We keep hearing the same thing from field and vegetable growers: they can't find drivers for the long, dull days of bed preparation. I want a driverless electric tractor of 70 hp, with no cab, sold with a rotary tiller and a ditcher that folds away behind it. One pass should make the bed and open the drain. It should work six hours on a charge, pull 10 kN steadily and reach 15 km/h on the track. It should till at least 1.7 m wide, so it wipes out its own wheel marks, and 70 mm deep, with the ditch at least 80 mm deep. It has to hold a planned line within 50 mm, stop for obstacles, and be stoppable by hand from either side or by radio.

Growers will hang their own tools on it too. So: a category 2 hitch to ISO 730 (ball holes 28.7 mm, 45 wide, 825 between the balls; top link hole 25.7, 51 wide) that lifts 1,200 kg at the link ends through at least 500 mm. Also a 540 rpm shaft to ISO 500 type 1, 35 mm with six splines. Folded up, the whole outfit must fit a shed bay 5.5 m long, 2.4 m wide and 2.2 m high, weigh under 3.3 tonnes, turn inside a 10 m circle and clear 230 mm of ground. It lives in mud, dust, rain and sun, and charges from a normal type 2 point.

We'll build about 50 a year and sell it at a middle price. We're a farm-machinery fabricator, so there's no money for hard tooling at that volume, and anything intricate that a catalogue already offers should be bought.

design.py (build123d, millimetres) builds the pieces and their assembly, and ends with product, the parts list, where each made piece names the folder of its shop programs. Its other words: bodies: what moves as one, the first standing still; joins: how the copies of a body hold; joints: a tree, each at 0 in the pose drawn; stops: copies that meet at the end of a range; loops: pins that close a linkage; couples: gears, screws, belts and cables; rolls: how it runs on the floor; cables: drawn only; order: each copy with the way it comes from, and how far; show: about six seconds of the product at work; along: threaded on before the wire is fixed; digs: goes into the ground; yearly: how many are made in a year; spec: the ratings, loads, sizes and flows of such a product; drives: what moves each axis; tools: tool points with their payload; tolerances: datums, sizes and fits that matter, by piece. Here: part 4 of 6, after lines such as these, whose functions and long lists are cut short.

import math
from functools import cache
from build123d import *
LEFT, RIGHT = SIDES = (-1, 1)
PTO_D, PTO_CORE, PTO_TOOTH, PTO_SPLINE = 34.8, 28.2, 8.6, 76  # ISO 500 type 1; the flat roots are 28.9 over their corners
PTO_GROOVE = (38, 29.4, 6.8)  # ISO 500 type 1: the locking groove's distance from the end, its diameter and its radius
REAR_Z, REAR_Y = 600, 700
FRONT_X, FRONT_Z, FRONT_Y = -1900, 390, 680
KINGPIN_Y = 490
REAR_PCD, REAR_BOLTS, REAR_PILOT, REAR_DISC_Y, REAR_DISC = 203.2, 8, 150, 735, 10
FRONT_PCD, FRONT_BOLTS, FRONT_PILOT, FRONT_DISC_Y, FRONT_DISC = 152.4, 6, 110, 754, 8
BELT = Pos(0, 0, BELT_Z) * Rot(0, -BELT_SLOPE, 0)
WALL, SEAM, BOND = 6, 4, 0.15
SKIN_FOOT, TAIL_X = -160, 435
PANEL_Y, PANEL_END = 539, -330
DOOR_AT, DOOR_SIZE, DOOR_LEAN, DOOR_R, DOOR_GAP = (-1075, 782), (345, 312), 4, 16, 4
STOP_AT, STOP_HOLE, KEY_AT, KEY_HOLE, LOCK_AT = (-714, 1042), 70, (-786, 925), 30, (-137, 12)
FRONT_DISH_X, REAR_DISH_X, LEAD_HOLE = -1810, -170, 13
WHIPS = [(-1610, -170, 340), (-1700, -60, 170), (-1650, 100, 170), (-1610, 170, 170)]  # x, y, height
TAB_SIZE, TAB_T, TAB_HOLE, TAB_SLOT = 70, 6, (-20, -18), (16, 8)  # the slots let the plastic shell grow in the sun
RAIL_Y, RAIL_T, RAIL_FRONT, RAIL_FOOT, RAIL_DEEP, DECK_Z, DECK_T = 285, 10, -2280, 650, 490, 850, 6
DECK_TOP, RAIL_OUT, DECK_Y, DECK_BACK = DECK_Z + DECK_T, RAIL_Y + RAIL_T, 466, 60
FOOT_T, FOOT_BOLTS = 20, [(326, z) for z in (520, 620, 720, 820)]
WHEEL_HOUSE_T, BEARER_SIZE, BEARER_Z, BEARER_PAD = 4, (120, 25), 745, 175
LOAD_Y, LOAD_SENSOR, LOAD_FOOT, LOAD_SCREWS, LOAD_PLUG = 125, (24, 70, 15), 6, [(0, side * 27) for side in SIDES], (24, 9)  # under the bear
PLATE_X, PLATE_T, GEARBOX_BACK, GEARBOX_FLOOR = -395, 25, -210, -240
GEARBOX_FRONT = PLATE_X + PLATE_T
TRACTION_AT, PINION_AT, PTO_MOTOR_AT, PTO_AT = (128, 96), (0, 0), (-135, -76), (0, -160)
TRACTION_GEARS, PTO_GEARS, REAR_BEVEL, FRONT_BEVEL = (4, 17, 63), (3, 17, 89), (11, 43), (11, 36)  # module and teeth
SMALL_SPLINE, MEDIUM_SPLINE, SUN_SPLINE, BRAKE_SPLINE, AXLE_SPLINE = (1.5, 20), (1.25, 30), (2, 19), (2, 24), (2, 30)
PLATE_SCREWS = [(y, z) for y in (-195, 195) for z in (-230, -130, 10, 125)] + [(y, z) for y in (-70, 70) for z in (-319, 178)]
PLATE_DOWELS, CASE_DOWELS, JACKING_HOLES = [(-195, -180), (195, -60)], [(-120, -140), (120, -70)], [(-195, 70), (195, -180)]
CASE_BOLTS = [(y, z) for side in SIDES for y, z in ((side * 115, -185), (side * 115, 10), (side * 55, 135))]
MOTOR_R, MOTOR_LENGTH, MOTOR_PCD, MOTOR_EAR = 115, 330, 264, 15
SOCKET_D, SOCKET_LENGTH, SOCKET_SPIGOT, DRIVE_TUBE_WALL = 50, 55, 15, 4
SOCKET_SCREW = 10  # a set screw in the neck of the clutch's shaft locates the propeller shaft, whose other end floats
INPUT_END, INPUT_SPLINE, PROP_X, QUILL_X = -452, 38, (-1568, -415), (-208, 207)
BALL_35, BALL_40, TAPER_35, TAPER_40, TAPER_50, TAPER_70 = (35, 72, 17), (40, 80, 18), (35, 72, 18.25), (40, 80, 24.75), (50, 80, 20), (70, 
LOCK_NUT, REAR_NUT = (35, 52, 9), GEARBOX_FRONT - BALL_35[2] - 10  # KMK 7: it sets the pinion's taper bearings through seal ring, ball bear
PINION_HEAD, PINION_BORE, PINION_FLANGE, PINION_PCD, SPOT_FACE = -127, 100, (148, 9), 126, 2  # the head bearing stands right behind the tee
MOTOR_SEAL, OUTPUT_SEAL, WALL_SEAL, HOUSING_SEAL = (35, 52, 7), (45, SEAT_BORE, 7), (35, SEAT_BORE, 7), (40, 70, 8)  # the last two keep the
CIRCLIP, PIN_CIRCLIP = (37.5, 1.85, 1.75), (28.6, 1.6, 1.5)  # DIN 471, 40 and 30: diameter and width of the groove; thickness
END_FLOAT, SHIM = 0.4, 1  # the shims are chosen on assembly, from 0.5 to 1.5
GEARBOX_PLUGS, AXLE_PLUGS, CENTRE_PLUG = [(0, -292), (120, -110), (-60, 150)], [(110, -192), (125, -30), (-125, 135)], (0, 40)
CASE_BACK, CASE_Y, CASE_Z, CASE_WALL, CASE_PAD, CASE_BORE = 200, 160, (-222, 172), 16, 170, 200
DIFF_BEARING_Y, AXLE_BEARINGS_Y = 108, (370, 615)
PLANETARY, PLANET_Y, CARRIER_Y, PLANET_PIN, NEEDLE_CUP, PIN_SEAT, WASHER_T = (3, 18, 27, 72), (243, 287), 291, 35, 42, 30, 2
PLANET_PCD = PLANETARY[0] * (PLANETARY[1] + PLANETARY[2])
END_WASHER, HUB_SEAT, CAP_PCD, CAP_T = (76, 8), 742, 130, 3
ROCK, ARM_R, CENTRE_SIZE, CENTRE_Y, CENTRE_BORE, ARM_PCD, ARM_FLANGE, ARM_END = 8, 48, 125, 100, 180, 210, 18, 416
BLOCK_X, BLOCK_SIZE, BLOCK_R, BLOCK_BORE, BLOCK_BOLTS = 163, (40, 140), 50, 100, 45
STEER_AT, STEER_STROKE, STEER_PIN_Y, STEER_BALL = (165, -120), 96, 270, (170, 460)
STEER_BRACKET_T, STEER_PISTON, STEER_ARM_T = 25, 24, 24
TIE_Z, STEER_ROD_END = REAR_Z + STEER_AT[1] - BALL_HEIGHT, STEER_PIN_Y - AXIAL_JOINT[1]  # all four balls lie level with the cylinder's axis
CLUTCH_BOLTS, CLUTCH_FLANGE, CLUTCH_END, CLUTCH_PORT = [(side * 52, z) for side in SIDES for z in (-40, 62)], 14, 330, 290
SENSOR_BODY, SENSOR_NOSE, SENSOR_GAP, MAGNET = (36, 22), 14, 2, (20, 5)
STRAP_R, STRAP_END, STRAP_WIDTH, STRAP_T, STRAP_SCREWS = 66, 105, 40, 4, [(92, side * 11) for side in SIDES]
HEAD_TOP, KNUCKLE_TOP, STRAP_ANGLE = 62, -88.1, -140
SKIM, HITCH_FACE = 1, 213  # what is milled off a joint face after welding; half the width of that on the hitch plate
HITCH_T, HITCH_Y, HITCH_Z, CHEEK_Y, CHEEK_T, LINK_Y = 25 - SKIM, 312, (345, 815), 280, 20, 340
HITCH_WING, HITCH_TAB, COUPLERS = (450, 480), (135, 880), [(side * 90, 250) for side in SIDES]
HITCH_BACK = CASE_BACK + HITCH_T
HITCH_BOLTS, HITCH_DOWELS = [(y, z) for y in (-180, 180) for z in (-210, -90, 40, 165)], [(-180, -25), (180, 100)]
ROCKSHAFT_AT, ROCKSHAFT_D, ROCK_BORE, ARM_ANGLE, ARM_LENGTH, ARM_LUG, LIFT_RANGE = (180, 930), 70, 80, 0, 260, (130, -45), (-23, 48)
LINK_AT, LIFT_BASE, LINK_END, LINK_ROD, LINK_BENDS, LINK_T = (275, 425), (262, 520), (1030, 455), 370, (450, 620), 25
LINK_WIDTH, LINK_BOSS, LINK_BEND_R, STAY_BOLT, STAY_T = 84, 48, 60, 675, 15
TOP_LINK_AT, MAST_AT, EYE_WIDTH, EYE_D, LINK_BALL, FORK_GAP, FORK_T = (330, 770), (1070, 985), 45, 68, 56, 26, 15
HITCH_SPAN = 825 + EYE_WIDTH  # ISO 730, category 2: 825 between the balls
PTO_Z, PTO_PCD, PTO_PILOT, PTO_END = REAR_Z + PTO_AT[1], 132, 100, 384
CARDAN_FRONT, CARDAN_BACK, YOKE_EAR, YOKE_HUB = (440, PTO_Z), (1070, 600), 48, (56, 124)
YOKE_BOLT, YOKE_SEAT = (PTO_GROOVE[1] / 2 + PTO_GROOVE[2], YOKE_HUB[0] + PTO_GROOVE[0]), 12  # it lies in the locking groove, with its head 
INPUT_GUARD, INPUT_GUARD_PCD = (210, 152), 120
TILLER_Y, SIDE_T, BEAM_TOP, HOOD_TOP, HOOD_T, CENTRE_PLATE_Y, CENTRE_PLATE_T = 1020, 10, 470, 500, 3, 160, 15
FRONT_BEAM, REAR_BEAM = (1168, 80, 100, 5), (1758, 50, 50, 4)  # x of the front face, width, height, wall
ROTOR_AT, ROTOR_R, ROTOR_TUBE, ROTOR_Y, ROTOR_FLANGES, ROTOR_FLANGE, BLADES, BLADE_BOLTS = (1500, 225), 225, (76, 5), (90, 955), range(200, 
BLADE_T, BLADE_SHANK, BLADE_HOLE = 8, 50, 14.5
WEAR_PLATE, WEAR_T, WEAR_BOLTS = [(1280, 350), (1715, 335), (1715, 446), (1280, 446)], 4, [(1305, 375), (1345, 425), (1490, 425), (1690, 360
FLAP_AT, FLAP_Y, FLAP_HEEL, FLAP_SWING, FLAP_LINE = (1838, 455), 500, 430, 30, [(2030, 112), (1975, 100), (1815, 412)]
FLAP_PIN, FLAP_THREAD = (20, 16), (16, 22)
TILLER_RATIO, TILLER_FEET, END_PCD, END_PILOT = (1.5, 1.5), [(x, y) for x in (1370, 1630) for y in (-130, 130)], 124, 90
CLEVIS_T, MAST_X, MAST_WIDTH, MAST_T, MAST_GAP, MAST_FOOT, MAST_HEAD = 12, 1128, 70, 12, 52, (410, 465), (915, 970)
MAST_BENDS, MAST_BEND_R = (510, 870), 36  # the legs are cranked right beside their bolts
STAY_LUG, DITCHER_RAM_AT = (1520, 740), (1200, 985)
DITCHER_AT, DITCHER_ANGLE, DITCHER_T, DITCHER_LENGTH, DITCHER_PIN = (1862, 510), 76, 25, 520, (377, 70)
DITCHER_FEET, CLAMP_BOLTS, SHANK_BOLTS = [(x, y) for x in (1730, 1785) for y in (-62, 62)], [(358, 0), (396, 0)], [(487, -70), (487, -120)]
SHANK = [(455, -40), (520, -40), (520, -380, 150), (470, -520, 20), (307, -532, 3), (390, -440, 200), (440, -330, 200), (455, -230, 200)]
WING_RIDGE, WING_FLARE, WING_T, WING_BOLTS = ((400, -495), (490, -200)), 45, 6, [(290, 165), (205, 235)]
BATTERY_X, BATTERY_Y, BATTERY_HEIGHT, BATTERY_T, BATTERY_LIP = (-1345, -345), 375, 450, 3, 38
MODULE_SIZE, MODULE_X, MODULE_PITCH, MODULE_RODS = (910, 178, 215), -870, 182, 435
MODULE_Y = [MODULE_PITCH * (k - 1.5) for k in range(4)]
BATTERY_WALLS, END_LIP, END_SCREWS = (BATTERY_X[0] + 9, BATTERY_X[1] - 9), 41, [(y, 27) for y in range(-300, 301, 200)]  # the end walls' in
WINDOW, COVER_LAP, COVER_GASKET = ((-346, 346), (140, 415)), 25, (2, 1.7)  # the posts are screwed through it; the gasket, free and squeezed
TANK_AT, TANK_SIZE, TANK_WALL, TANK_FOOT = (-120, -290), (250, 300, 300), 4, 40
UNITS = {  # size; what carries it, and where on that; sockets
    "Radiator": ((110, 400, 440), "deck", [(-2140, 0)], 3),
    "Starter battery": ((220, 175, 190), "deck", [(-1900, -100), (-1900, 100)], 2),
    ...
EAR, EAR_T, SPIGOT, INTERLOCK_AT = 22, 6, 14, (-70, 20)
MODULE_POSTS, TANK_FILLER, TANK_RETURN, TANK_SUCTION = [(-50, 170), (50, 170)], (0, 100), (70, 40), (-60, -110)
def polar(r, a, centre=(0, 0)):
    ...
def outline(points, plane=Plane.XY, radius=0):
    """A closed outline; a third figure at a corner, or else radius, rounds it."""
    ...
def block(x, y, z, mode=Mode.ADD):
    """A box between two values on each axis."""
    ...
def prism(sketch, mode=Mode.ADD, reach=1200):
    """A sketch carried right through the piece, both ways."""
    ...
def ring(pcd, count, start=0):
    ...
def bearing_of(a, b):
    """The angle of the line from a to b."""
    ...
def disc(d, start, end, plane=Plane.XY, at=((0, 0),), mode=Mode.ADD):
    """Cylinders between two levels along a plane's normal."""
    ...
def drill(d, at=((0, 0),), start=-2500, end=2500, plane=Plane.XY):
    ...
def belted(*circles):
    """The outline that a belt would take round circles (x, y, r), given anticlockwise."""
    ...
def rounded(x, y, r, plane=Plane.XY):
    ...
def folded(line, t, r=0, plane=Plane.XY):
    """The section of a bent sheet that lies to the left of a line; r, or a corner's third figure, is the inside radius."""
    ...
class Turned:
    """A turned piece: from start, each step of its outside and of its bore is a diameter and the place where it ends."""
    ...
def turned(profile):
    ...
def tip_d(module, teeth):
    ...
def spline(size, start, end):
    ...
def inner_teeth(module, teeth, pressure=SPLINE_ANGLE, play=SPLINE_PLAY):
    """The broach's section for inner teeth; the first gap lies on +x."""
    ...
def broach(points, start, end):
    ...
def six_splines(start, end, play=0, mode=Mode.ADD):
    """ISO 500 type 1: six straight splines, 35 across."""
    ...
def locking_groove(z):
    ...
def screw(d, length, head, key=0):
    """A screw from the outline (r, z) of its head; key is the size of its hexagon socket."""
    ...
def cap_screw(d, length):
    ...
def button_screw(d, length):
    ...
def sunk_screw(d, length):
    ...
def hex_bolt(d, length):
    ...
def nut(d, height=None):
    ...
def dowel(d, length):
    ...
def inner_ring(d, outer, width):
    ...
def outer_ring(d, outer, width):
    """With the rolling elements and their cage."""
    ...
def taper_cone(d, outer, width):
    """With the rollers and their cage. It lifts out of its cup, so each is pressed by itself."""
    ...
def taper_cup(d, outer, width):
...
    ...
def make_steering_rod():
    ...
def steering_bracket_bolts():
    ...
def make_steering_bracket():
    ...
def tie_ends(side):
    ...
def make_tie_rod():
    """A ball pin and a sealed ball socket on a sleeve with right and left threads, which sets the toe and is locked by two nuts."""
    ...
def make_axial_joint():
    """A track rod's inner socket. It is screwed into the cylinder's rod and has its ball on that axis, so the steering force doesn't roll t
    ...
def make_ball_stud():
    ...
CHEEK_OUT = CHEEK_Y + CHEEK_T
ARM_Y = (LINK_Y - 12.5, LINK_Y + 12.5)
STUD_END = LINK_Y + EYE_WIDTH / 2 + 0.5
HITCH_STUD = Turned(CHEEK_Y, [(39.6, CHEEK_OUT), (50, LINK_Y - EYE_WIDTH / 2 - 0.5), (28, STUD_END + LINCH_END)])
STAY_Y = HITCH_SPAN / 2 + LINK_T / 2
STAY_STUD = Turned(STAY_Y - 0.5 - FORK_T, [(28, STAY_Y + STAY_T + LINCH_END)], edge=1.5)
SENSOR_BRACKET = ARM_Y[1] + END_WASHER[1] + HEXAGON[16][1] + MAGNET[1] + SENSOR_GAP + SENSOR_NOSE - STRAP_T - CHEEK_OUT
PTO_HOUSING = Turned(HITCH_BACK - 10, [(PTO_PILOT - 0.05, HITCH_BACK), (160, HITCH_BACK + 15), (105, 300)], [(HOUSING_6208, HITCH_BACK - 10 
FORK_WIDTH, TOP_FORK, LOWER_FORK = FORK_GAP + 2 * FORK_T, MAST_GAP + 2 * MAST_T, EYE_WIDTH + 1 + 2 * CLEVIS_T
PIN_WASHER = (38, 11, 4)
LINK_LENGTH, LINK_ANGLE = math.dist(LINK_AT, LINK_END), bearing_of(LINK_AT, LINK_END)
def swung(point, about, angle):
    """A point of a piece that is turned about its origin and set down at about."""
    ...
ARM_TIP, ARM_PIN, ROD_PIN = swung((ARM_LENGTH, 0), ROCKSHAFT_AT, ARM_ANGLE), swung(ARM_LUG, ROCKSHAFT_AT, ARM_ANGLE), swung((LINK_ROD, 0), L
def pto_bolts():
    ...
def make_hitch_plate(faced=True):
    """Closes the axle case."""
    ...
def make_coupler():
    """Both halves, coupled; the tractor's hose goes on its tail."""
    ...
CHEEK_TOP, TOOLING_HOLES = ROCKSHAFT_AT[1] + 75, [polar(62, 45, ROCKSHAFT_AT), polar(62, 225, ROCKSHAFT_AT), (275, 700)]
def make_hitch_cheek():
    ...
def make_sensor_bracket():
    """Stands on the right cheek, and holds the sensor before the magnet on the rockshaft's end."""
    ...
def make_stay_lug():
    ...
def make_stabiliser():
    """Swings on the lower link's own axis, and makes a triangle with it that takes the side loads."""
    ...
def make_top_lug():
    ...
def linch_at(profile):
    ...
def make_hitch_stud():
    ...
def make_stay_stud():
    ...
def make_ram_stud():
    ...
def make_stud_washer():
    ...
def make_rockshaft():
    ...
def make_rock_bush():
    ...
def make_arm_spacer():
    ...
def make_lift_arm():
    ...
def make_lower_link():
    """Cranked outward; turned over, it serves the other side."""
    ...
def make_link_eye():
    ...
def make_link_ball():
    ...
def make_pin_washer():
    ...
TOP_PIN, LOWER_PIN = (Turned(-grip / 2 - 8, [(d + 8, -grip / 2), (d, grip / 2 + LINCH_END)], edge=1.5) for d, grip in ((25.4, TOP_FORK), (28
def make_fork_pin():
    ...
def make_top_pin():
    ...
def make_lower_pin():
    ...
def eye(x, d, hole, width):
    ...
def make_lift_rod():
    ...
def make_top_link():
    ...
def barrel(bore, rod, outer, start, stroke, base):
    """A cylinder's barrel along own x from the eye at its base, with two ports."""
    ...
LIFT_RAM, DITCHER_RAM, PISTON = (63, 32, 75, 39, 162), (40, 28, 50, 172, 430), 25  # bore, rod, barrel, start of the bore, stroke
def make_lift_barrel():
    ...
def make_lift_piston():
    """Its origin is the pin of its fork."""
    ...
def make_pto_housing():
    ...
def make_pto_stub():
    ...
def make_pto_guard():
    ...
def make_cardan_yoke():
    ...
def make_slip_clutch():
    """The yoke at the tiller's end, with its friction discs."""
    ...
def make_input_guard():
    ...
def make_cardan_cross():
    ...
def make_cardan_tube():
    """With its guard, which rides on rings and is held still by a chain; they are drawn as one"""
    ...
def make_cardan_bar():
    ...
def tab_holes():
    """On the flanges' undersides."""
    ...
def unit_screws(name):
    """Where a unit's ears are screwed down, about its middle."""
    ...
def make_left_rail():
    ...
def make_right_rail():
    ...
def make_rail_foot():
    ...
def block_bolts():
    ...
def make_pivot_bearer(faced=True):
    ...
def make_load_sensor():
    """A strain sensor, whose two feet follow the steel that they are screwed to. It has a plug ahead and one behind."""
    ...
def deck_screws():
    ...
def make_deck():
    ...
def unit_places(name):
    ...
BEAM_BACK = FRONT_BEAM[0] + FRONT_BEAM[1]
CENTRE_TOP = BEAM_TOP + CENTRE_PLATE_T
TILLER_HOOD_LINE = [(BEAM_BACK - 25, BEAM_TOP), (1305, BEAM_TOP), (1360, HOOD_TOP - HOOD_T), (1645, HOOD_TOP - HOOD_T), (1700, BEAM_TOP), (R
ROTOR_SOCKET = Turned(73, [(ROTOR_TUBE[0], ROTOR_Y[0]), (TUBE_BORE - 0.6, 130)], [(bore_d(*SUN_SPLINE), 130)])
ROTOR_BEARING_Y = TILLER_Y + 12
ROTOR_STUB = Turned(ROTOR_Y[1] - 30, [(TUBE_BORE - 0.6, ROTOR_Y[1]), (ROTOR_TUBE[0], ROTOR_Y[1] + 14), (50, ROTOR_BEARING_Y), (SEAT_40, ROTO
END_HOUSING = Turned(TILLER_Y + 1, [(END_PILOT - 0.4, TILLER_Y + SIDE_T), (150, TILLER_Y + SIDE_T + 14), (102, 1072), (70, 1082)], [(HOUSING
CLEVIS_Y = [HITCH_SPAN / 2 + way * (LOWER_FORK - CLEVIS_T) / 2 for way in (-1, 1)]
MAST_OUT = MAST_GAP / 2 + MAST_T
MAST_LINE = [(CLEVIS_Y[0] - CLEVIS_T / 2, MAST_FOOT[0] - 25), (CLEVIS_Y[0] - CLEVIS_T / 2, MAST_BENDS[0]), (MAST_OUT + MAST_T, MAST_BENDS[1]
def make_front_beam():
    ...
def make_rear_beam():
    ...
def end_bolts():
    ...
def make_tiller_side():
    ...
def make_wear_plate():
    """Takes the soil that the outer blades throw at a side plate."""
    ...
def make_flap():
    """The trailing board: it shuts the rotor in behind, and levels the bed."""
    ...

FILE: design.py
def make_flap_lug():
    (x, z), back = FLAP_AT, REAR_BEAM[0] + REAR_BEAM[1]
    with BuildPart() as lug:
        extrude(outline([(back, FLAP_HEEL), (x + 21, FLAP_HEEL, 20), (x + 21, z + 24, 20), (back, z + 6)]), FORK_T)
        drill(FLAP_THREAD[0], [FLAP_AT])
    return lug.part


def make_flap_ear():
    """Its heel rests on the rear beam when the flap hangs free."""
    (x, z), back = FLAP_AT, REAR_BEAM[0] + REAR_BEAM[1]
    foot = polar(260, bearing_of(FLAP_LINE[2], FLAP_LINE[1]), FLAP_LINE[2])
    with BuildPart() as ear:
        extrude(outline([FLAP_LINE[2], foot, (foot[0] + 10, foot[1] + 6), (x + 24, z + 23, 20), (x - 19, z + 23, 20), (back, FLAP_HEEL + 8), (back, FLAP_HEEL)]), FORK_T)
        drill(FLAP_PIN[0] + 0.3, [FLAP_AT])
    return ear.part


def make_shoulder_screw():
    """ISO 7379, 20 x 16, M16; its origin is under the shoulder."""
    r, top = FLAP_PIN[0] / 2 - 0.03, FLAP_PIN[1]
    return screw(*FLAP_THREAD, [(8, 0), (r, 0), (r, top), (15, top), (15, top + 14)], 10)


def make_side_stiffener():
    """The raised rim along the top and down the front of a side plate."""
    with BuildPart() as rim:
        extrude(outline([(1250, 468), (1806, 468), (1806, 448), (1272, 448, 10), (1286, 245), (1266, 245)]), 8)
    return rim.part


def make_wrap_guard():
    x, z = ROTOR_AT
    with BuildPart() as guard:
        block((x - 75, x + 75), (z + 88, z + 96), (0, 50))
    return guard.part


def make_tiller_hood():
    with BuildPart() as hood:
        extrude(folded(TILLER_HOOD_LINE, HOOD_T, 4), TILLER_Y - CENTRE_PLATE_Y, dir=(0, 0, 1))
    return hood.part


def make_centre_plate():
    x = ROTOR_AT[0]
    with BuildPart() as plate:
        extrude(rounded((FRONT_BEAM[0] + 20, REAR_BEAM[0] + REAR_BEAM[1] - 4), (-CENTRE_PLATE_Y, CENTRE_PLATE_Y), 8), CENTRE_PLATE_T)
        prism(rounded((x - 95, x + 95), (-122, 122), 15), Mode.SUBTRACT)
        drill(12, TILLER_FEET + DITCHER_FEET)
    return plate.part


def make_clevis_plate():
    x, z = LINK_END
    foot = BEAM_TOP - FRONT_BEAM[2]
    with BuildPart() as plate:
        extrude(outline([(x - 44, z + 50, 40), (x - 44, z - 50, 40), (1130, foot - 16, 20), (BEAM_BACK - 30, foot - 16, 6), (BEAM_BACK - 30, foot - 0.3), (FRONT_BEAM[0], foot - 0.3),
                         (FRONT_BEAM[0], BEAM_TOP + 0.3), (BEAM_BACK - 30, BEAM_TOP + 0.3), (BEAM_BACK - 30, z + 50, 25)]), CLEVIS_T)
        drill(28.5, [LINK_END])
        drill(12, [(MAST_X, z) for z in MAST_FOOT])
    return plate.part


def make_mast_leg():
    with BuildPart() as leg:
        extrude(folded(MAST_LINE, MAST_T, MAST_BEND_R, Plane.YZ), MAST_WIDTH / 2, both=True)
        drill(13.5, [(z, 0) for z in MAST_FOOT + MAST_HEAD], plane=Plane.ZX)
    return leg.part


def make_mast_stay():
    """The head of the mast, and its stay down to the gearbox."""
    with BuildPart() as stay:
        extrude(belted((*MAST_AT, 34), (MAST_X, MAST_HEAD[0], 26), (*DITCHER_RAM_AT, 34)), MAST_T)
        extrude(belted((*DITCHER_RAM_AT, 22), (*STAY_LUG, 22)), MAST_T)
        drill(25.8, [MAST_AT, DITCHER_RAM_AT])
        drill(12, [(MAST_X, z) for z in MAST_HEAD])
        drill(17.5, [STAY_LUG])
    return stay.part


INPUT_NOSE = CARDAN_BACK[0] + 132
TILLER_INPUT = Plane((0, 0, CARDAN_BACK[1]), x_dir=(0, 1, 0), z_dir=(1, 0, 0))


def make_tiller_gearbox():
    (x, z), top = ROTOR_AT, 715
    with BuildPart() as case:
        block((1330, 1690), (-100, 100), (CENTRE_TOP + 8, top))
        fillet(case.edges(), 30)
        extrude(rounded((1345, 1655), (-152, 152), 20, Plane.XY.offset(CENTRE_TOP)), 16)
        extrude(Plane.XZ * belted((x, z, 85), (x, CENTRE_TOP - 10, 80)), 45, both=True)
        disc(100, -70, 70, Plane.XZ, [ROTOR_AT])
        disc(150, -114, 114, Plane.XZ, [(x, CARDAN_BACK[1])])
        disc(128, INPUT_NOSE + 14, 1340, TILLER_INPUT)
        disc(160, 1305, 1340, TILLER_INPUT)
        disc(140, INPUT_NOSE, INPUT_NOSE + 14, TILLER_INPUT)
        extrude(Plane.XZ * belted((STAY_LUG[0], top - 20, 45), (*STAY_LUG, 24)), MAST_GAP / 2, both=True)
        drill(16, [STAY_LUG], plane=Plane.XZ)
        drill(13.5, TILLER_FEET)
        drill(6, ring(INPUT_GUARD_PCD, 4, 45), INPUT_NOSE, INPUT_NOSE + 12, TILLER_INPUT)
        drill(40.1, start=INPUT_NOSE, end=x, plane=TILLER_INPUT)
        drill(60.1, start=1250 - 0.1, end=1280.1, plane=TILLER_INPUT)
        drill(40.1, [(x, 0)], z, CARDAN_BACK[1] + 30.1)
        drill(45.1, [ROTOR_AT], plane=Plane.XZ)
        drill(70.1, [ROTOR_AT], 30, 55.1, Plane.XZ)
    return case.part


def make_tiller_input():
    with BuildPart() as shaft:
        revolve(Turned(INPUT_NOSE - 2, [(40, 1250), (60, 1280), (40, ROTOR_AT[0] - 20.3)]).section(), Axis.Z)
        six_splines(INPUT_NOSE - PTO_SPLINE, INPUT_NOSE)
        locking_groove(INPUT_NOSE - PTO_SPLINE + PTO_GROOVE[0])
    return shaft.part


def make_tiller_king_shaft():
    return turned(Turned(ROTOR_AT[1] + 22.8, [(40, CARDAN_BACK[1] + 30)]))


def make_tiller_output():
    with BuildPart() as shaft:
        revolve(Turned(-118, [(tip_d(*SUN_SPLINE), -70.3), (45, 30.1), (70, 55), (45, 70.3), (tip_d(*SUN_SPLINE), 118)], edge=0.5).section(), Axis.Z)
        for way in SIDES:
            spline(SUN_SPLINE, *sorted((way * 70.3, way * 118)))
    return shaft.part


def make_rotor_tube():
    return tube(*ROTOR_TUBE, ROTOR_Y[1] - ROTOR_Y[0])


def make_rotor_socket():
    with BuildPart() as socket:
        revolve(ROTOR_SOCKET.section(), Axis.Z)
        broach(inner_teeth(*SUN_SPLINE), ROTOR_SOCKET.start, ROTOR_SOCKET.end)
    return socket.part


def make_rotor_stub():
    return turned(ROTOR_STUB)


def make_rotor_flange():
    with BuildPart() as flange:
        disc(ROTOR_FLANGE[0], 0, ROTOR_FLANGE[1])
        drill(ROTOR_TUBE[0] + 0.3)
        drill(BLADE_HOLE, [p for r in BLADE_BOLTS for p in ring(2 * r, BLADES)])
    return flange.part


def make_blade():
    """L-shaped, and ground on both edges; its shank lies on own z = 0, along x."""
    half, inside = BLADE_SHANK / 2, ROTOR_R - 2.6 - BLADE_T
    with BuildPart() as blade:
        extrude(folded([(43, 0), (ROTOR_R - 2.5, 0), (ROTOR_R - 2.5, 100)], BLADE_T, 30, Plane.XZ), 30, both=True)
        prism(outline([(43, -half), (130, -half), (170, -30), (240, -30), (240, 30), (170, 30), (130, half), (43, half)]), Mode.INTERSECT)
        for way in SIDES:
            extrude(outline([(ROTOR_R - 3.5, way * 30.1), (inside, way * 30.1), (inside, way * 16)], Plane.XY.offset(38)), 70, mode=Mode.SUBTRACT)
        drill(BLADE_HOLE, [(r, 0) for r in BLADE_BOLTS])
    return blade.part


def make_end_housing():
    with BuildPart() as piece:
        revolve(END_HOUSING.section(), Axis.Z)
        drill(11, end_bolts())
    return piece.part


# ---------------------------------------------------------------- ditcher
DITCHER_PIN_AT = swung(DITCHER_PIN, DITCHER_AT, DITCHER_ANGLE)
BRACKET_TOP = CENTRE_TOP + 12


def make_ditcher_base():
    with BuildPart() as base:
        extrude(rounded((1708, 1806), (-84, 84), 8), BRACKET_TOP - CENTRE_TOP)
        drill(13.5, DITCHER_FEET)
    return base.part


def make_ditcher_cheek():
    x, z = DITCHER_AT
    with BuildPart() as cheek:
        extrude(outline([(1722, BRACKET_TOP), (1816, BRACKET_TOP), (1816, z - 60, 10), (x + 48, z - 60, 40), (x + 48, z + 95, 40), (1790, z + 110, 30), (1722, z + 30, 20)]), FORK_T)
        drill(25.3, [DITCHER_AT])
    return cheek.part


def make_ditcher_beam():
    with BuildPart() as piece:
        extrude(outline([(-36, -36, 35), (DITCHER_LENGTH, -36), (DITCHER_LENGTH, 36), (-36, 36, 35)]), DITCHER_T)
        drill(25, [(0, 0)])
        drill(13.5, CLAMP_BOLTS)
    return piece.part


def make_ditcher_gusset():
    with BuildPart() as gusset:
        extrude(outline([(425, 24, 6), (425, -60, 20), (470, -150, 10), (DITCHER_LENGTH, -150), (DITCHER_LENGTH, 90), (500, 90, 10)]), 10)
        drill(17.5, SHANK_BOLTS)
    return gusset.part


def make_ditcher_cap():
    with BuildPart() as cap:
        extrude(rounded((-60, 60), (-158, 98), 8), 10)
    return cap.part


def make_clamp_bar():
    u, v = DITCHER_PIN
    with BuildPart() as bar:
        extrude(rounded((u - 38, u + 38), (-62, v + 34), 14), FORK_T)
        drill(25.3, [DITCHER_PIN])
        drill(13.5, CLAMP_BOLTS)
    return bar.part


def make_ditcher_shank():
    with BuildPart() as shank:
        extrude(outline(SHANK), DITCHER_T)
        drill(17.5, SHANK_BOLTS)
    return shank.part


def make_wing():
    with BuildPart() as wing:
        extrude(outline([(0, 0), (math.dist(*WING_RIDGE), 0), (368, 140, 10), (160, 305, 10), (0, 105, 40)]), WING_T)
        drill(11, WING_BOLTS)
    return wing.part


def make_wing_extension():
    with BuildPart() as plate:
        extrude(outline([(312, 118, 10), (410, 300, 30), (400, 425, 40), (300, 410, 40), (165, 240, 10)]), WING_T)
        drill(11, WING_BOLTS)
    return plate.part


def wing_frame(side):
    """In the ditcher's frame: own x along the ridge on the shank, own y out along the wing, own z as it comes."""
    return Pos(*WING_RIDGE[0], side * DITCHER_T / 2) * Rot(0, 0, bearing_of(*WING_RIDGE)) * Rot(180 - side * WING_FLARE, 0, 0)


def make_ditcher_barrel():
    return barrel(*DITCHER_RAM, (56, 25.6, MAST_GAP - 1))


def make_ditcher_piston():
    """Its origin is its eye."""
    back = DITCHER_RAM[3] + 4 - math.dist(DITCHER_RAM_AT, DITCHER_PIN_AT)
    with BuildPart() as rod:
        disc(DITCHER_RAM[0] - 0.06, back, back + PISTON, Plane.YZ)
        disc(DITCHER_RAM[1], back, -49, Plane.YZ)
        block((-50, -16), (-14, 14), (-10, 10))
        eye(0, 50, 25.1, DITCHER_T - 1)
    return rod.part


# ---------------------------------------------------------------- where the pieces stand
def meshing(small, large, teeth):
    """The places of two gearbox shafts; the small gear is turned until its teeth meet the gaps of the large one."""
    angle = bearing_of(small, large)
    return along_x(small[0], REAR_Z + small[1], turn=angle + (angle + 180 + 180 / teeth[1]) * teeth[1] / teeth[0]), along_x(large[0], REAR_Z + large[1])


def between(a, b, y=0, t=0):
    """A link in side view, from its pin at a toward b."""
    return upright(y, t, a, bearing_of(a, b))


def flipped(frame, z):
    """The same axis the other way round, starting at z."""
    return frame * Pos(0, 0, z) * Rot(180, 0, 0)


def layers(y, t, **where):
    """A flat piece in side view on each side, with its middle at y."""
    return [upright(side * y, t, **where) for side in SIDES]


def from_sides(points, y, way=1):
    """Screws at points of the side view, whose heads bear at y on each side."""
    return [place for side in SIDES for place in heads(outward(side, z=0), [(-side * x, z) for x, z in points], y, way)]


GEARBOX, MOTOR_PLATE, HITCH_PLATE = along_x(z=REAR_Z), along_x(z=REAR_Z, x=PLATE_X), along_x(z=REAR_Z, x=CASE_BACK)
TRACTION_SHAFT, PINION_SHAFT = meshing(TRACTION_AT, PINION_AT, TRACTION_GEARS[1:])
PTO_MOTOR_SHAFT, PTO_LINE = meshing(PTO_MOTOR_AT, PTO_AT, PTO_GEARS[1:])
MOTORS = [along_x(y, REAR_Z + z) for y, z in (TRACTION_AT, PTO_MOTOR_AT)]
REAR, FRONT = [outward(side) for side in SIDES], [outward(side, FRONT_X) for side in SIDES]
FRONT_HUBS = [outward(side, FRONT_X, FRONT_Z) for side in SIDES]
PLANETS = [frame * Rot(0, 0, a) * Pos(PLANET_PCD / 2, 0) for frame in REAR for a in (0, 120, 240)]
PIVOT = [along_x(z=REAR_Z, x=FRONT_X) * Rot(0, angle, 0) for angle in (0, 180)]
FRONT_PINION = PINION_SHAFT * Pos(0, 0, FRONT_X)
STEERING = upright(0, at=(FRONT_X + STEER_AT[0], REAR_Z + STEER_AT[1]))
ROCK_FRAME = upright(0, at=ROCKSHAFT_AT, angle=ARM_ANGLE)
STUDS = [outward(side, *at) for at in (LINK_AT, LIFT_BASE) for side in SIDES]
ROCK_ENDS = [outward(side, *ROCKSHAFT_AT) for side in SIDES]
STRAPS = [FRONT[0] * STRAP_PAD.location, ROCK_ENDS[1] * Pos(0, 0, CHEEK_OUT)]
SENSORS = [Pos(FRONT_X, LEFT * KINGPIN_Y, REAR_Z + HEAD_TOP), STRAPS[1] * Pos(0, 0, SENSOR_BRACKET + STRAP_T)]
BALL_STUDS = [Pos(*tie_ends(side)[1], TIE_Z) for side in SIDES]
LOAD_SENSORS = [flipped(Pos(x, side * LOAD_Y, BEARER_Z), 0) for x, _ in block_bolts()[::2] for side in SIDES]  # own z points down
LINK_EYES = [outward(side, *at, y) for side in SIDES for at, y in ((LINK_AT, LINK_Y), (LINK_END, HITCH_SPAN / 2))]
NIPPLES = [frame * Plane.YZ.location * Pos(0, BLOCK_X + BLOCK_SIZE[0] / 2, BLOCK_SIZE[1] / 2) for frame in PIVOT] + [Pos(ROCKSHAFT_AT[0], side * (CHEEK_Y + CHEEK_T / 2), CHEEK_TOP) for side in SIDES]
LOWER_LINKS = [between(LINK_AT, LINK_END, side * LINK_Y) * Rot(90 + 90 * side, 0, 0) * Pos(0, 0, -LINK_T / 2) for side in SIDES]
FORK_PINS = [outward(side, *at, LINK_Y) for at in (ARM_PIN, ARM_TIP, ROD_PIN) for side in SIDES] + [outward(LEFT, *at) for at in (DITCHER_AT, DITCHER_PIN_AT)]
TOP_PINS, LOWER_PINS = [outward(LEFT, *at) * Rot(0, 0, 90) for at in (TOP_LINK_AT, MAST_AT, DITCHER_RAM_AT)], [outward(side, *LINK_END, HITCH_SPAN / 2) for side in SIDES]
CARDAN_LENGTH, CARDAN_ANGLE = math.dist(CARDAN_FRONT, CARDAN_BACK), bearing_of(CARDAN_FRONT, CARDAN_BACK)
CARDAN = Pos(CARDAN_FRONT[0], 0, CARDAN_FRONT[1]) * Rot(0, -CARDAN_ANGLE, 0) * along_x()
YOKES = [flipped(along_x(z=PTO_Z), CARDAN_FRONT[0]), along_x(z=CARDAN_BACK[1], x=CARDAN_BACK[0])]
ROTORS = [outward(side, *ROTOR_AT) for side in SIDES]
FLANGES = [frame * Pos(0, 0, y) * Rot(0, 0, 22.5 * k) for frame in ROTORS for k, y in enumerate(ROTOR_FLANGES)]
BLADE_PLACES = [frame * Rot(0, 0, 360 * k / BLADES) * (flipped(Location(), 0) if k % 2 else Pos(0, 0, ROTOR_FLANGE[1])) for frame in FLANGES for k in range(BLADES)]
DITCHER = dict(at=DITCHER_AT, angle=DITCHER_ANGLE)
WINGS = [upright(0, **DITCHER) * wing_frame(-side) for side in SIDES]
TANK = Pos(*TANK_AT, DECK_TOP)
TANK_NIPPLES = heads(TANK, [TANK_SUCTION], 10, -1) + heads(TANK, [TANK_RETURN], TANK_SIZE[2] + 10)
MODULES = [Pos(MODULE_X, y, DECK_TOP + BATTERY_T + k * MODULE_SIZE[2]) for k in (0, 1) for y in MODULE_Y]
POSTS = [place * along_x(y, z, MODULE_SIZE[0] / 2 + 12) for place in MODULES for y, z in MODULE_POSTS]  # left and right of each module
CONTROLLER = unit_places("Controller case")[0]
END_WALLS = [Pos(x, 0, DECK_TOP) * Rot(0, 0, 90 - 90 * way) * along_x() for way, x in zip(SIDES, BATTERY_WALLS)]
COVER = END_WALLS[1] * Pos(0, 0, BATTERY_T + COVER_GASKET[1])
LINKS = [POSTS[k] * Pos(MODULE_PITCH / 2 - MODULE_POSTS[1][0], 0) for k in (1, 3, 5, 9, 13, 11)]  # the last is the fuse
LINKED_POSTS = POSTS[1:7] + POSTS[9:15]
INSERTS = [BELT * Pos(x, side * y, z) for side in SIDES for x, y, z in tab_holes()]
HOOD_BOLTS = [flipped(place, -TAB_T) for place in INSERTS]
DOORS = [upright(side * PANEL_Y, 0, DOOR_AT, DOOR_LEAN) * Rot(90 + 90 * side, 0, 0) for side in SIDES]  # own z points out
LOCKS = [frame * Pos(LOCK_AT[0], -side * LOCK_AT[1], WALL) for side, frame in zip(SIDES, DOORS)]
TAIL = BELT * along_x(x=TAIL_X + BOND)
DISHES = [BELT * roof_seat(FRONT_DISH_X, 0).location, BELT * hatch_seat(REAR_DISH_X, 0).location]
RADAR = BELT * radar_seat().location
AERIALS = [BELT * roof_seat(x, y).location for x, y, _ in WHIPS]

STOPS, KEY_PLACES = ([outward(side, *at, PANEL_Y + WALL + 0.1) for side in SIDES] for at in (STOP_AT, KEY_AT))


def sockets_on(frame, ends):
    return [frame * Pos(0, 0, ends[0]), flipped(frame, ends[1])]


def linch_places():
    """On the top pins, with their heads up; on the lower pins, the hitch studs and the stay studs, with their heads to the rear."""
    pins = [(frame, profile) for frames, profile in ((TOP_PINS, TOP_PIN), (LOWER_PINS, LOWER_PIN), (STUDS[:2], HITCH_STUD), (STUDS[:2], STAY_STUD)) for frame in frames]
    return [frame * Pos(0, 0, linch_at(profile)) * Rot(0, 0, 180 * (Plane(frame).x_dir.X < -0.5)) * Pos(profile.outside[-1][0] / 2 + 0.1, 0, 0) for frame, profile in pins]


def bearing_places():
    return {BALL_35: at_levels([TRACTION_SHAFT, PTO_MOTOR_SHAFT, PTO_LINE], GEARBOX_FLOOR) + at_levels([TRACTION_SHAFT, PTO_MOTOR_SHAFT, PTO_LINE, PINION_SHAFT], GEARBOX_FRONT - BALL_35[2]),
            BALL_40: at_levels(PTO_LINE, PTO_HOUSING.start, 270) + at_levels(ROTORS, ROTOR_BEARING_Y),
            TAPER_35: sockets_on(FRONT_PINION, (PINION_CARRIER.start, FRONT_NUT)),
            TAPER_40: sockets_on(PINION_SHAFT, (GEARBOX_FLOOR, PINION_HEAD)),
            TAPER_50: at_levels(FRONT, FRONT_DIFF_BEARING_Y),
            TAPER_70: [place for frame in REAR for place in at_levels(frame, DIFF_BEARING_Y) + sockets_on(frame, (AXLE_BEARINGS_Y[0], REAR_HUB.start))]}


def rings(ring_of, size):
    return copies(ring_of(*size), bearing_places()[size])


def oil_ways():
    """The places of drain, level plug and breather, case by case."""
    centre = Pos(FRONT_X, 0, REAR_Z)
    return [heads(MOTOR_PLATE, GEARBOX_PLUGS, 0, -1), heads(HITCH_PLATE, AXLE_PLUGS, HITCH_T),
            heads(centre, [CENTRE_PLUG], 1 - CENTRE_SIZE, -1) + at_levels(PIVOT[1], TRUNNION.bore[0][1]) + heads(centre, [CENTRE_PLUG], CENTRE_SIZE - 1)]


def unit_bolts(on_lid):
    return [place for name, (_, on, _, _) in UNITS.items() if (on == "lid") == on_lid for place in heads(unit_places(name), unit_screws(name), EAR_T)]


if __name__ == "__main__":
    assembly = Compound(children=[
        Pos(0, 0, REAR_Z) * make_axle_case(),  # Axle case-1
        GEARBOX * make_gearbox_case(),  # Gearbox case-1
        MOTOR_PLATE * make_motor_plate(),  # Motor plate-1
        *copies(cap_screw(16, 55), heads(GEARBOX, CASE_BOLTS, GEARBOX_FLOOR, -1)),  # Case bolt
        *copies(sunk_screw(12, 45), heads(MOTOR_PLATE, PLATE_SCREWS, 0, -1)),  # Plate screw
        *copies(dowel(12, 36), heads(GEARBOX, CASE_DOWELS, GEARBOX_BACK - 18) + heads(GEARBOX, HITCH_DOWELS, CASE_BACK - 18)),  # Dowel
        *copies(dowel(12, 45), heads(GEARBOX, PLATE_DOWELS, PLATE_X)),  # Plate dowel
        TRACTION_SHAFT * make_traction_pinion(),  # Traction pinion-1
        *copies(oil_plug(), [place for case in oil_ways() for place in case[:2]]),  # Oil plug
        *copies(breather(), [case[2] for case in oil_ways()]),  # Breather
        PINION_SHAFT * make_traction_gear(),  # Traction gear-1
        PINION_SHAFT * make_rear_pinion(),  # Rear pinion-1
        PINION_SHAFT * make_pinion_sleeve(),  # Pinion sleeve-1
        GEARBOX * make_pinion_housing(),  # Pinion housing-1
        *copies(hex_bolt(10, 30), heads(GEARBOX, pinion_bolts(), PINION_HOUSING.start, -1)),  # Pinion bolt
        PINION_SHAFT * Pos(0, 0, PINION_HEAD) * washer(50, 40.2, SHIM),  # Rear pinion shim-1
        PINION_SHAFT * make_seal_ring(),  # Seal ring-1
        PINION_SHAFT * Pos(0, 0, PLATE_X) * lip_seal(*OUTPUT_SEAL),  # Output seal-1
        PINION_SHAFT * Pos(0, 0, GEARBOX_BACK) * lip_seal(*HOUSING_SEAL),  # Housing seal-1
        PTO_LINE * Pos(0, 0, GEARBOX_BACK - 10) * lip_seal(*WALL_SEAL),  # Wall seal-1
        *copies(lip_seal(*MOTOR_SEAL), at_levels(MOTORS, PLATE_X + 4 - MOTOR_SEAL[2])),  # Motor seal
        *copies(make_lock_nut(), at_levels(PINION_SHAFT, REAR_NUT - LOCK_NUT[2]) + at_levels(FRONT_PINION, FRONT_NUT)),  # Lock nut
        PTO_MOTOR_SHAFT * make_pto_pinion(),  # PTO pinion-1
        PTO_LINE * make_pto_gear(),  # PTO gear-1
        PTO_LINE * make_pto_shaft(),  # PTO shaft-1
        *rings(inner_ring, BALL_35),  # Inner ring 6207
        *rings(outer_ring, BALL_35),  # Outer ring 6207
        *rings(inner_ring, BALL_40),  # Inner ring 6208
        *rings(outer_ring, BALL_40),  # Outer ring 6208
        *rings(taper_cone, TAPER_35),  # Inner ring 30207
        *rings(taper_cup, TAPER_35),  # Outer ring 30207
        *rings(taper_cone, TAPER_40),  # Inner ring 32208
        *rings(taper_cup, TAPER_40),  # Outer ring 32208
        *rings(taper_cone, TAPER_50),  # Inner ring 32010
        *rings(taper_cup, TAPER_50),  # Outer ring 32010
        *rings(taper_cone, TAPER_70),  # Inner ring 32014
        *rings(taper_cup, TAPER_70),  # Outer ring 32014
        *copies(make_motor(), MOTORS),  # Motor
        *copies(make_motor_rotor(), [TRACTION_SHAFT, PTO_MOTOR_SHAFT]),  # Motor rotor
        *copies(cap_screw(12, 35), heads(GEARBOX, motor_bolts(), PLATE_X - MOTOR_EAR, -1)),  # Motor bolt
        *copies(make_drive_socket(), sockets_on(PINION_SHAFT, PROP_X) + sockets_on(PTO_LINE, QUILL_X)),  # Drive socket
        PINION_SHAFT * Pos(0, 0, PROP_X[0] + SOCKET_LENGTH - SOCKET_SPIGOT) * make_propeller_tube(),  # Propeller tube-1
        PINION_SHAFT * Pos(SOCKET_D / 2, 0, PROP_X[0] + SOCKET_SCREW) * Rot(0, 90, 0) * screw(6, 12, [(3, 0)], 3),  # Socket screw-1
        PTO_LINE * Pos(0, 0, QUILL_X[0] + SOCKET_LENGTH - SOCKET_SPIGOT) * make_quill_tube(),  # Quill tube-1
        REAR[1] * make_rear_differential(),  # Rear differential-1
        *copies(make_rear_side_gear(), REAR),  # Rear side gear
        *copies(washer(109.8, 90, SHIM), at_levels(REAR, DIFF_BEARING_Y + TAPER_70[2])),  # Rear shim
        *copies(washer(80, 70.2, SHIM), at_levels(REAR, AXLE_BEARINGS_Y[0] + TAPER_70[2])),  # Shaft shim
        *copies(washer(79.8, 63, SHIM), at_levels(FRONT, FRONT_SHIM_Y)),  # Front shim
        *copies(make_bearing_carrier(), REAR),  # Bearing carrier
        *copies(make_brake_housing(), REAR),  # Brake housing
        *copies(make_brake_disc(), REAR),  # Brake disc
        *copies(make_ring_gear(), REAR),  # Ring gear
        *copies(make_sun_shaft(), REAR),  # Sun shaft
        *copies(make_planet(), PLANETS),  # Planet
        *copies(make_needle_bearing(), PLANETS),  # Needle bearing
        *copies(make_planet_pin(), PLANETS),  # Planet pin
        *copies(circlip(PIN_CIRCLIP), at_levels(PLANETS, CARRIER_BACK)),  # Pin circlip
        *copies(make_thrust_washer(), at_levels(PLANETS, PLANET_Y[1])),  # Steel thrust washer
        *copies(make_thrust_washer(), at_levels(PLANETS, PLANET_Y[1] + WASHER_T)),  # Brass thrust washer
        *copies(make_planet_carrier(), REAR),  # Planet carrier
        *copies(make_half_shaft(), REAR),  # Half shaft
        *copies(make_trumpet(), REAR),  # Trumpet
        *copies(lip_seal(90, 120, 12), at_levels(REAR, 644)),  # Hub seal
        *copies(cap_screw(12, 170), heads(REAR, stack_bolts(), TRUMPET_FACE)),  # Trumpet bolt
        *copies(make_rear_hub(), REAR),  # Rear hub
        *copies(make_end_washer(), [flipped(f, 317) for f in REAR] + at_levels(REAR, HUB_SEAT) + at_levels(ROCK_ENDS, ARM_Y[1])),  # End washer
        *copies(hex_bolt(16, 35), [flipped(f, 317 - END_WASHER[1]) for f in REAR] + at_levels(REAR, HUB_SEAT + END_WASHER[1]) + from_sides([ROCKSHAFT_AT], ARM_Y[1] + END_WASHER[1])),  # End bolt
        *copies(make_hub_cap(), REAR),  # Hub cap
        *copies(button_screw(6, 12), heads(REAR, ring(CAP_PCD, 4), REAR_HUB.end + CAP_T)),  # Cap screw
        *copies(make_rear_wheel(), at_levels(REAR, REAR_Y)),  # Rear wheel
        *copies(make_rear_tyre(), [outward(LEFT, y=-side * REAR_Y) for side in SIDES]),  # Rear tyre
        *copies(hex_bolt(16, 30), heads(REAR, ring(REAR_PCD, REAR_BOLTS), REAR_DISC_Y + REAR_DISC)),  # Rear wheel bolt
        Pos(FRONT_X, 0, REAR_Z) * make_centre_case(),  # Centre case-1
        *copies(make_axle_arm(), FRONT),  # Axle arm
        *copies(cap_screw(12, 40), [p for side, f in zip(SIDES, FRONT) for p in heads(f, [q for q in arm_bolts() if side * q[0] + q[1] > 0], ARM_FACE)]),  # Arm bolt
        *copies(cap_screw(12, 65), from_sides([(FRONT_X + x, REAR_Z + z) for x, z in steering_bracket_bolts()], ARM_FACE + STEER_BRACKET_T)),  # Bracket bolt
        PIVOT[0] * make_pinion_carrier(),  # Pinion carrier-1
        PIVOT[1] * make_trunnion(),  # Trunnion-1
        *copies(cap_screw(12, 40), heads(PIVOT, trunnion_bolts(), CENTRE_SIZE + 18)),  # Trunnion bolt
        FRONT_PINION * make_front_pinion(),  # Front pinion-1
        FRONT_PINION * Pos(0, 0, 195) * lip_seal(32, 72, 10),  # Pinion seal-1
        FRONT_PINION * Pos(0, 0, PINION_CARRIER.start - SHIM) * washer(45, 35.2, SHIM),  # Front pinion shim-1
        PIVOT[0] * make_clutch_housing(),  # Clutch housing-1
        FRONT_PINION * make_clutch_shaft(),  # Clutch shaft-1
        *copies(cap_screw(10, 35), heads(PIVOT[0], CLUTCH_BOLTS, BLOCK_X + BLOCK_SIZE[0] + CLUTCH_FLANGE)),  # Clutch bolt
        *copies(grease_nipple(), NIPPLES),  # Grease nipple
        FRONT[0] * make_front_differential(),  # Front differential-1
        *copies(make_front_side_gear(), FRONT),  # Front side gear
        *copies(make_front_shaft(), FRONT),  # Front shaft
        *copies(make_pivot_bush(), PIVOT),  # Pivot bush
        *copies(make_pivot_block(), at_levels(PIVOT, BLOCK_X)),  # Pivot block
        *copies(hex_bolt(16, 50), heads(Location(), block_bolts(), BEARER_Z + BEARER_SIZE[1] - SKIM)),  # Block bolt
        *copies(make_portal_head(), FRONT),  # Portal head
        *copies(make_portal_input(), FRONT),  # Portal input
        *copies(make_portal_shaft(), FRONT),  # Portal shaft
        FRONT[0] * make_left_knuckle(),  # Left knuckle-1
        FRONT[1] * make_right_knuckle(),  # Right knuckle-1
        *copies(make_front_hub(), FRONT_HUBS),  # Front hub
        *copies(cap_screw(12, 35), heads(FRONT, portal_bolts(), ARM_END - ARM_FLANGE, -1)),  # Portal bolt
        SENSORS[0] * angle_sensor(20),  # Steering sensor-1
        STRAPS[0] * make_magnet_arm(),  # Magnet arm-1
        *copies(make_magnet(), [sensor * Pos(0, 0, z) for sensor, z in zip(SENSORS, (SENSOR_BODY[1] + SENSOR_GAP, -SENSOR_NOSE - SENSOR_GAP - MAGNET[1]))]),  # Sensor magnet
        *copies(hex_bolt(6, 12), heads(STRAPS, STRAP_SCREWS, STRAP_T)),  # Strap screw
        *copies(make_front_wheel(), at_levels(FRONT_HUBS, FRONT_Y)),  # Front wheel
        *copies(make_front_tyre(), [outward(LEFT, FRONT_X, FRONT_Z, -side * FRONT_Y) for side in SIDES]),  # Front tyre
        *copies(hex_bolt(14, 30), heads(FRONT_HUBS, ring(FRONT_PCD, FRONT_BOLTS), FRONT_DISC_Y + FRONT_DISC)),  # Front wheel bolt
        STEERING * make_steering_barrel(),  # Steering barrel-1
        STEERING * make_steering_rod(),  # Steering rod-1
        *copies(make_steering_bracket(), layers(ARM_FACE + STEER_BRACKET_T / 2, STEER_BRACKET_T, at=(FRONT_X, REAR_Z))),  # Steering bracket
        *copies(make_tie_rod(), [Pos(*tie_ends(side)[0], TIE_Z) * Rot(0, 0, bearing_of(*tie_ends(side))) for side in SIDES]),  # Tie rod
        *copies(make_axial_joint(), from_sides([(FRONT_X + STEER_AT[0], REAR_Z + STEER_AT[1])], STEER_PIN_Y)),  # Axial joint
        *copies(make_ball_stud(), BALL_STUDS),  # Ball stud
        *copies(nut(16), [flipped(place, -STEER_ARM_T) for place in BALL_STUDS]),  # Ball nut
        HITCH_PLATE * make_hitch_plate(),  # Hitch plate-1
        *copies(hex_bolt(16, 50), heads(HITCH_PLATE, HITCH_BOLTS, HITCH_T)),  # Hitch bolt
        *copies(make_hitch_cheek(), layers(CHEEK_Y + CHEEK_T / 2, CHEEK_T)),  # Hitch cheek
        *copies(make_top_lug(), layers(MAST_OUT - MAST_T / 2, MAST_T)),  # Top lug
        *copies(make_hitch_stud(), STUDS[:2]),  # Hitch stud
        *copies(make_ram_stud(), STUDS[2:]),  # Ram stud
        *copies(make_stud_washer(), at_levels(STUDS[2:], STUD_END)),  # Stud washer
        *copies(hex_bolt(12, 25), at_levels(STUDS[2:], STUD_END + 6)),  # Stud bolt
        *copies(make_stay_lug(), layers(STAY_STUD.start + FORK_T / 2, FORK_T)),  # Stay lug
        *copies(make_stay_stud(), STUDS[:2]),  # Stay stud
        *copies(make_stabiliser(), layers(STAY_Y + STAY_T / 2, STAY_T, at=LINK_AT, angle=LINK_ANGLE)),  # Stabiliser
        *copies(hex_bolt(16, 40), from_sides([polar(STAY_BOLT, LINK_ANGLE, LINK_AT)], STAY_Y + STAY_T)),  # Stabiliser bolt
        *copies(make_coupler(), heads(HITCH_PLATE, COUPLERS, HITCH_T)),  # Coupler
        ROCK_FRAME * make_rockshaft(),  # Rockshaft-1
        *copies(make_rock_bush(), ROCK_ENDS),  # Rock bush
        *copies(make_arm_spacer(), ROCK_ENDS),  # Arm spacer
        *copies(make_lift_arm(), layers(LINK_Y, ARM_Y[1] - ARM_Y[0], at=ROCKSHAFT_AT, angle=ARM_ANGLE)),  # Lift arm
        STRAPS[1] * make_sensor_bracket(),  # Sensor bracket-1
        SENSORS[1] * angle_sensor(12),  # Lift sensor-1
        flipped(SENSORS[1], -STRAP_T) * nut(12, 6),  # Sensor nut-1
        *copies(make_lift_barrel(), [between(LIFT_BASE, ARM_PIN, side * LINK_Y) * Rot(180, 0, 0) for side in SIDES]),  # Lift barrel
        *copies(make_lift_piston(), [upright(side * LINK_Y, 0, ARM_PIN, bearing_of(LIFT_BASE, ARM_PIN)) for side in SIDES]),  # Lift piston
        *copies(make_lift_rod(), [between(ARM_TIP, ROD_PIN, side * LINK_Y) for side in SIDES]),  # Lift rod
        *copies(make_lower_link(), LOWER_LINKS),  # Lower link
        *copies(make_link_eye(), LINK_EYES),  # Link eye
        *copies(make_link_ball(), LINK_EYES),  # Link ball
        between(TOP_LINK_AT, MAST_AT) * make_top_link(),  # Top link-1
        *copies(make_fork_pin(), FORK_PINS),  # Fork pin
        *copies(make_top_pin(), TOP_PINS),  # Top pin
        *copies(make_lower_pin(), LOWER_PINS),  # Lower pin
        *copies(make_pin_washer(), at_levels(FORK_PINS, FORK_WIDTH / 2)),  # Pin washer
        *copies(hex_bolt(10, 20), at_levels(FORK_PINS, FORK_WIDTH / 2 + PIN_WASHER[2])),  # Pin bolt
        *copies(linch_pin(), linch_places()),  # Linch pin
        *copies(linch_ring(), linch_places()),  # Linch ring
        along_x(z=PTO_Z) * make_pto_housing(),  # PTO housing-1
        PTO_LINE * make_pto_stub(),  # PTO stub-1
        PTO_LINE * Pos(0, 0, PTO_HOUSING.start - CIRCLIP[2]) * circlip(CIRCLIP),  # Stub circlip-1
        *copies(lip_seal(50, 80, 10), at_levels(PTO_LINE, 289) + at_levels(ROTORS, TILLER_Y + 1.5)),  # Shaft seal
        *copies(cap_screw(12, 35), heads(GEARBOX, pto_bolts(), HITCH_BACK + 15)),  # PTO bolt
        make_pto_guard(),  # PTO guard-1
        YOKES[0] * make_cardan_yoke(),  # Cardan yoke-1
        YOKES[1] * make_slip_clutch(),  # Slip clutch-1
        *copies(cap_screw(12, 35), heads([yoke * Plane.ZX.location for yoke in YOKES], [YOKE_BOLT[::-1]], YOKE_SEAT)),  # Yoke screw
        TILLER_INPUT.offset(INPUT_NOSE).location * make_input_guard(),  # Input guard-1
        *copies(button_screw(6, 12), heads(TILLER_INPUT.location, ring(INPUT_GUARD_PCD, 4, 45), INPUT_NOSE - 3, -1)),  # Guard bolt
        *copies(make_cardan_cross(), at_levels(CARDAN, 0, CARDAN_LENGTH)),  # Cardan cross
        CARDAN * make_cardan_tube(),  # Cardan tube-1
        flipped(CARDAN, CARDAN_LENGTH) * make_cardan_bar(),  # Cardan bar-1
        *copies(make_front_beam(), [upright(0, at=(FRONT_BEAM[0], BEAM_TOP))]),  # Front beam
        *copies(make_rear_beam(), [upright(0, at=(REAR_BEAM[0], BEAM_TOP))]),  # Rear beam
        *copies(make_tiller_side(), layers(TILLER_Y + SIDE_T / 2, SIDE_T)),  # Tiller side
        *copies(make_side_stiffener(), layers(TILLER_Y + SIDE_T + 4, 8)),  # Side stiffener
        *copies(make_wear_plate(), layers(TILLER_Y - WEAR_T / 2, WEAR_T)),  # Wear plate
        *copies(hex_bolt(10, 25), from_sides(WEAR_BOLTS, TILLER_Y + SIDE_T)),  # Wear bolt
        *copies(nut(10), from_sides(WEAR_BOLTS, TILLER_Y - WEAR_T, -1)),  # Wear nut
        upright(0, 2 * TILLER_Y - 10) * make_flap(),  # Flap-1
        *copies(make_flap_lug(), layers(FLAP_Y - FORK_T / 2, FORK_T)),  # Flap lug
        *copies(make_flap_ear(), layers(FLAP_Y + FLAP_PIN[1] / 2, FORK_T)),  # Flap ear
        *copies(make_shoulder_screw(), from_sides([FLAP_AT], FLAP_Y)),  # Shoulder screw
        *copies(make_wrap_guard(), layers(TILLER_Y + SIDE_T + 25, 50)),  # Wrap guard
        *copies(make_tiller_hood(), layers((TILLER_Y + CENTRE_PLATE_Y) / 2, TILLER_Y - CENTRE_PLATE_Y)),  # Tiller hood
        Pos(0, 0, BEAM_TOP) * make_centre_plate(),  # Centre plate-1
        *copies(make_clevis_plate(), [place for y in CLEVIS_Y for place in layers(y, CLEVIS_T)]),  # Clevis plate
        *copies(make_mast_leg(), [Pos(MAST_X, 0, 0) * Rot(0, 0, 90 - 90 * side) for side in SIDES]),  # Mast leg
        *copies(make_mast_stay(), layers(MAST_OUT - MAST_T / 2, MAST_T)),  # Mast stay
        *copies(hex_bolt(12, 25), from_sides([(MAST_X, z) for z in MAST_FOOT], MAST_LINE[0][0] - MAST_T, -1) + from_sides([(MAST_X, z) for z in MAST_HEAD], MAST_OUT + MAST_T)),  # Mast bolt
        *copies(hex_bolt(16, 35), from_sides([STAY_LUG], MAST_OUT)),  # Stay bolt
        make_tiller_gearbox(),  # Tiller gearbox-1
        along_x(z=CARDAN_BACK[1]) * make_tiller_input(),  # Tiller input-1
        Pos(ROTOR_AT[0], 0, 0) * make_tiller_king_shaft(),  # Tiller king shaft-1
        ROTORS[0] * make_tiller_output(),  # Tiller output-1

        *copies(hex_bolt(12, 30), heads(Location(), TILLER_FEET, CENTRE_TOP + 16)),  # Gearbox bolt
        *copies(make_rotor_tube(), at_levels(ROTORS, ROTOR_Y[0])),  # Rotor tube
        *copies(make_rotor_socket(), [ROTORS[0], flipped(ROTORS[0], 0)]),  # Rotor socket
        *copies(make_rotor_stub(), ROTORS),  # Rotor stub
        *copies(make_rotor_flange(), FLANGES),  # Rotor flange
        *copies(make_blade(), BLADE_PLACES),  # Blade
        *copies(hex_bolt(14, 35), heads(BLADE_PLACES, [(r, 0) for r in BLADE_BOLTS], BLADE_T)),  # Blade bolt
        *copies(nut(14), heads(BLADE_PLACES, [(r, 0) for r in BLADE_BOLTS], -ROTOR_FLANGE[1], -1)),  # Blade nut
        *copies(make_end_housing(), ROTORS),  # End housing
        *copies(hex_bolt(10, 25), heads(ROTORS, end_bolts(), TILLER_Y + SIDE_T + 14)),  # Housing bolt
        Pos(0, 0, CENTRE_TOP) * make_ditcher_base(),  # Ditcher base-1
        *copies(hex_bolt(12, 25), heads(Location(), DITCHER_FEET, BRACKET_TOP)),  # Ditcher bolt
        *copies(make_ditcher_cheek(), layers((FORK_GAP + FORK_T) / 2, FORK_T)),  # Ditcher cheek
        upright(0, DITCHER_T, **DITCHER) * make_ditcher_beam(),  # Ditcher beam-1
        *copies(make_ditcher_gusset(), layers(DITCHER_T / 2 + 5, 10, **DITCHER)),  # Ditcher gusset
        upright(0, **DITCHER) * Plane((DITCHER_LENGTH, 0, 0), x_dir=(0, 0, -1), z_dir=(1, 0, 0)).location * make_ditcher_cap(),  # Ditcher cap-1
        *copies(make_clamp_bar(), layers((DITCHER_T + FORK_T) / 2, FORK_T, **DITCHER)),  # Clamp bar
        *copies(hex_bolt(12, 70), heads(upright(0, **DITCHER), CLAMP_BOLTS, DITCHER_T / 2 + FORK_T)),  # Clamp bolt
        *copies(nut(12), heads(upright(0, **DITCHER), CLAMP_BOLTS, -DITCHER_T / 2 - FORK_T, -1)),  # Clamp nut
        upright(0, DITCHER_T, **DITCHER) * make_ditcher_shank(),  # Ditcher shank-1
        *copies(hex_bolt(16, 65), heads(upright(0, **DITCHER), SHANK_BOLTS, DITCHER_T / 2 + 10)),  # Shank bolt
        *copies(nut(16), heads(upright(0, **DITCHER), SHANK_BOLTS, -DITCHER_T / 2 - 10, -1)),  # Shank nut
        *copies(make_wing(), [frame * Pos(0, 0, -WING_T * (side < 0)) for side, frame in zip(SIDES, WINGS)]),  # Wing
        *copies(make_wing_extension(), [frame * Pos(0, 0, -WING_T * (side > 0)) for side, frame in zip(SIDES, WINGS)]),  # Wing extension
        *copies(hex_bolt(10, 25), [p for side, frame in zip(SIDES, WINGS) for p in heads(frame, WING_BOLTS, -side * WING_T, -side)]),  # Wing bolt
        *copies(nut(10), [p for side, frame in zip(SIDES, WINGS) for p in heads(frame, WING_BOLTS, side * WING_T, side)]),  # Wing nut
        between(DITCHER_RAM_AT, DITCHER_PIN_AT) * make_ditcher_barrel(),  # Ditcher barrel-1
        upright(0, 0, DITCHER_PIN_AT, bearing_of(DITCHER_RAM_AT, DITCHER_PIN_AT)) * make_ditcher_piston(),  # Ditcher piston-1
        upright(LEFT * (RAIL_Y + RAIL_T / 2), RAIL_T) * make_left_rail(),  # Left rail-1
        upright(RIGHT * (RAIL_Y + RAIL_T / 2), RAIL_T) * make_right_rail(),  # Right rail-1
        *copies(make_rail_foot(), [flipped(along_x(), PLATE_X) * Rot(0, 0, 180), along_x(x=PLATE_X - FOOT_T)]),  # Rail foot
        *copies(hex_bolt(16, 45), heads(GEARBOX, foot_bolts(), PLATE_X - FOOT_T, -1)),  # Foot bolt
        *copies(make_pivot_bearer(), [Pos(x, 0, BEARER_Z) for x, _ in block_bolts()[::2]]),  # Pivot bearer
        *copies(make_load_sensor(), LOAD_SENSORS),  # Load sensor
        *copies(hex_bolt(6, 16), heads(LOAD_SENSORS, LOAD_SCREWS, LOAD_FOOT)),  # Load screw
        Pos(0, 0, DECK_Z) * make_deck(),  # Deck-1
        *copies(sunk_screw(8, 45), heads(Location(), deck_screws(), DECK_TOP)),  # Deck screw
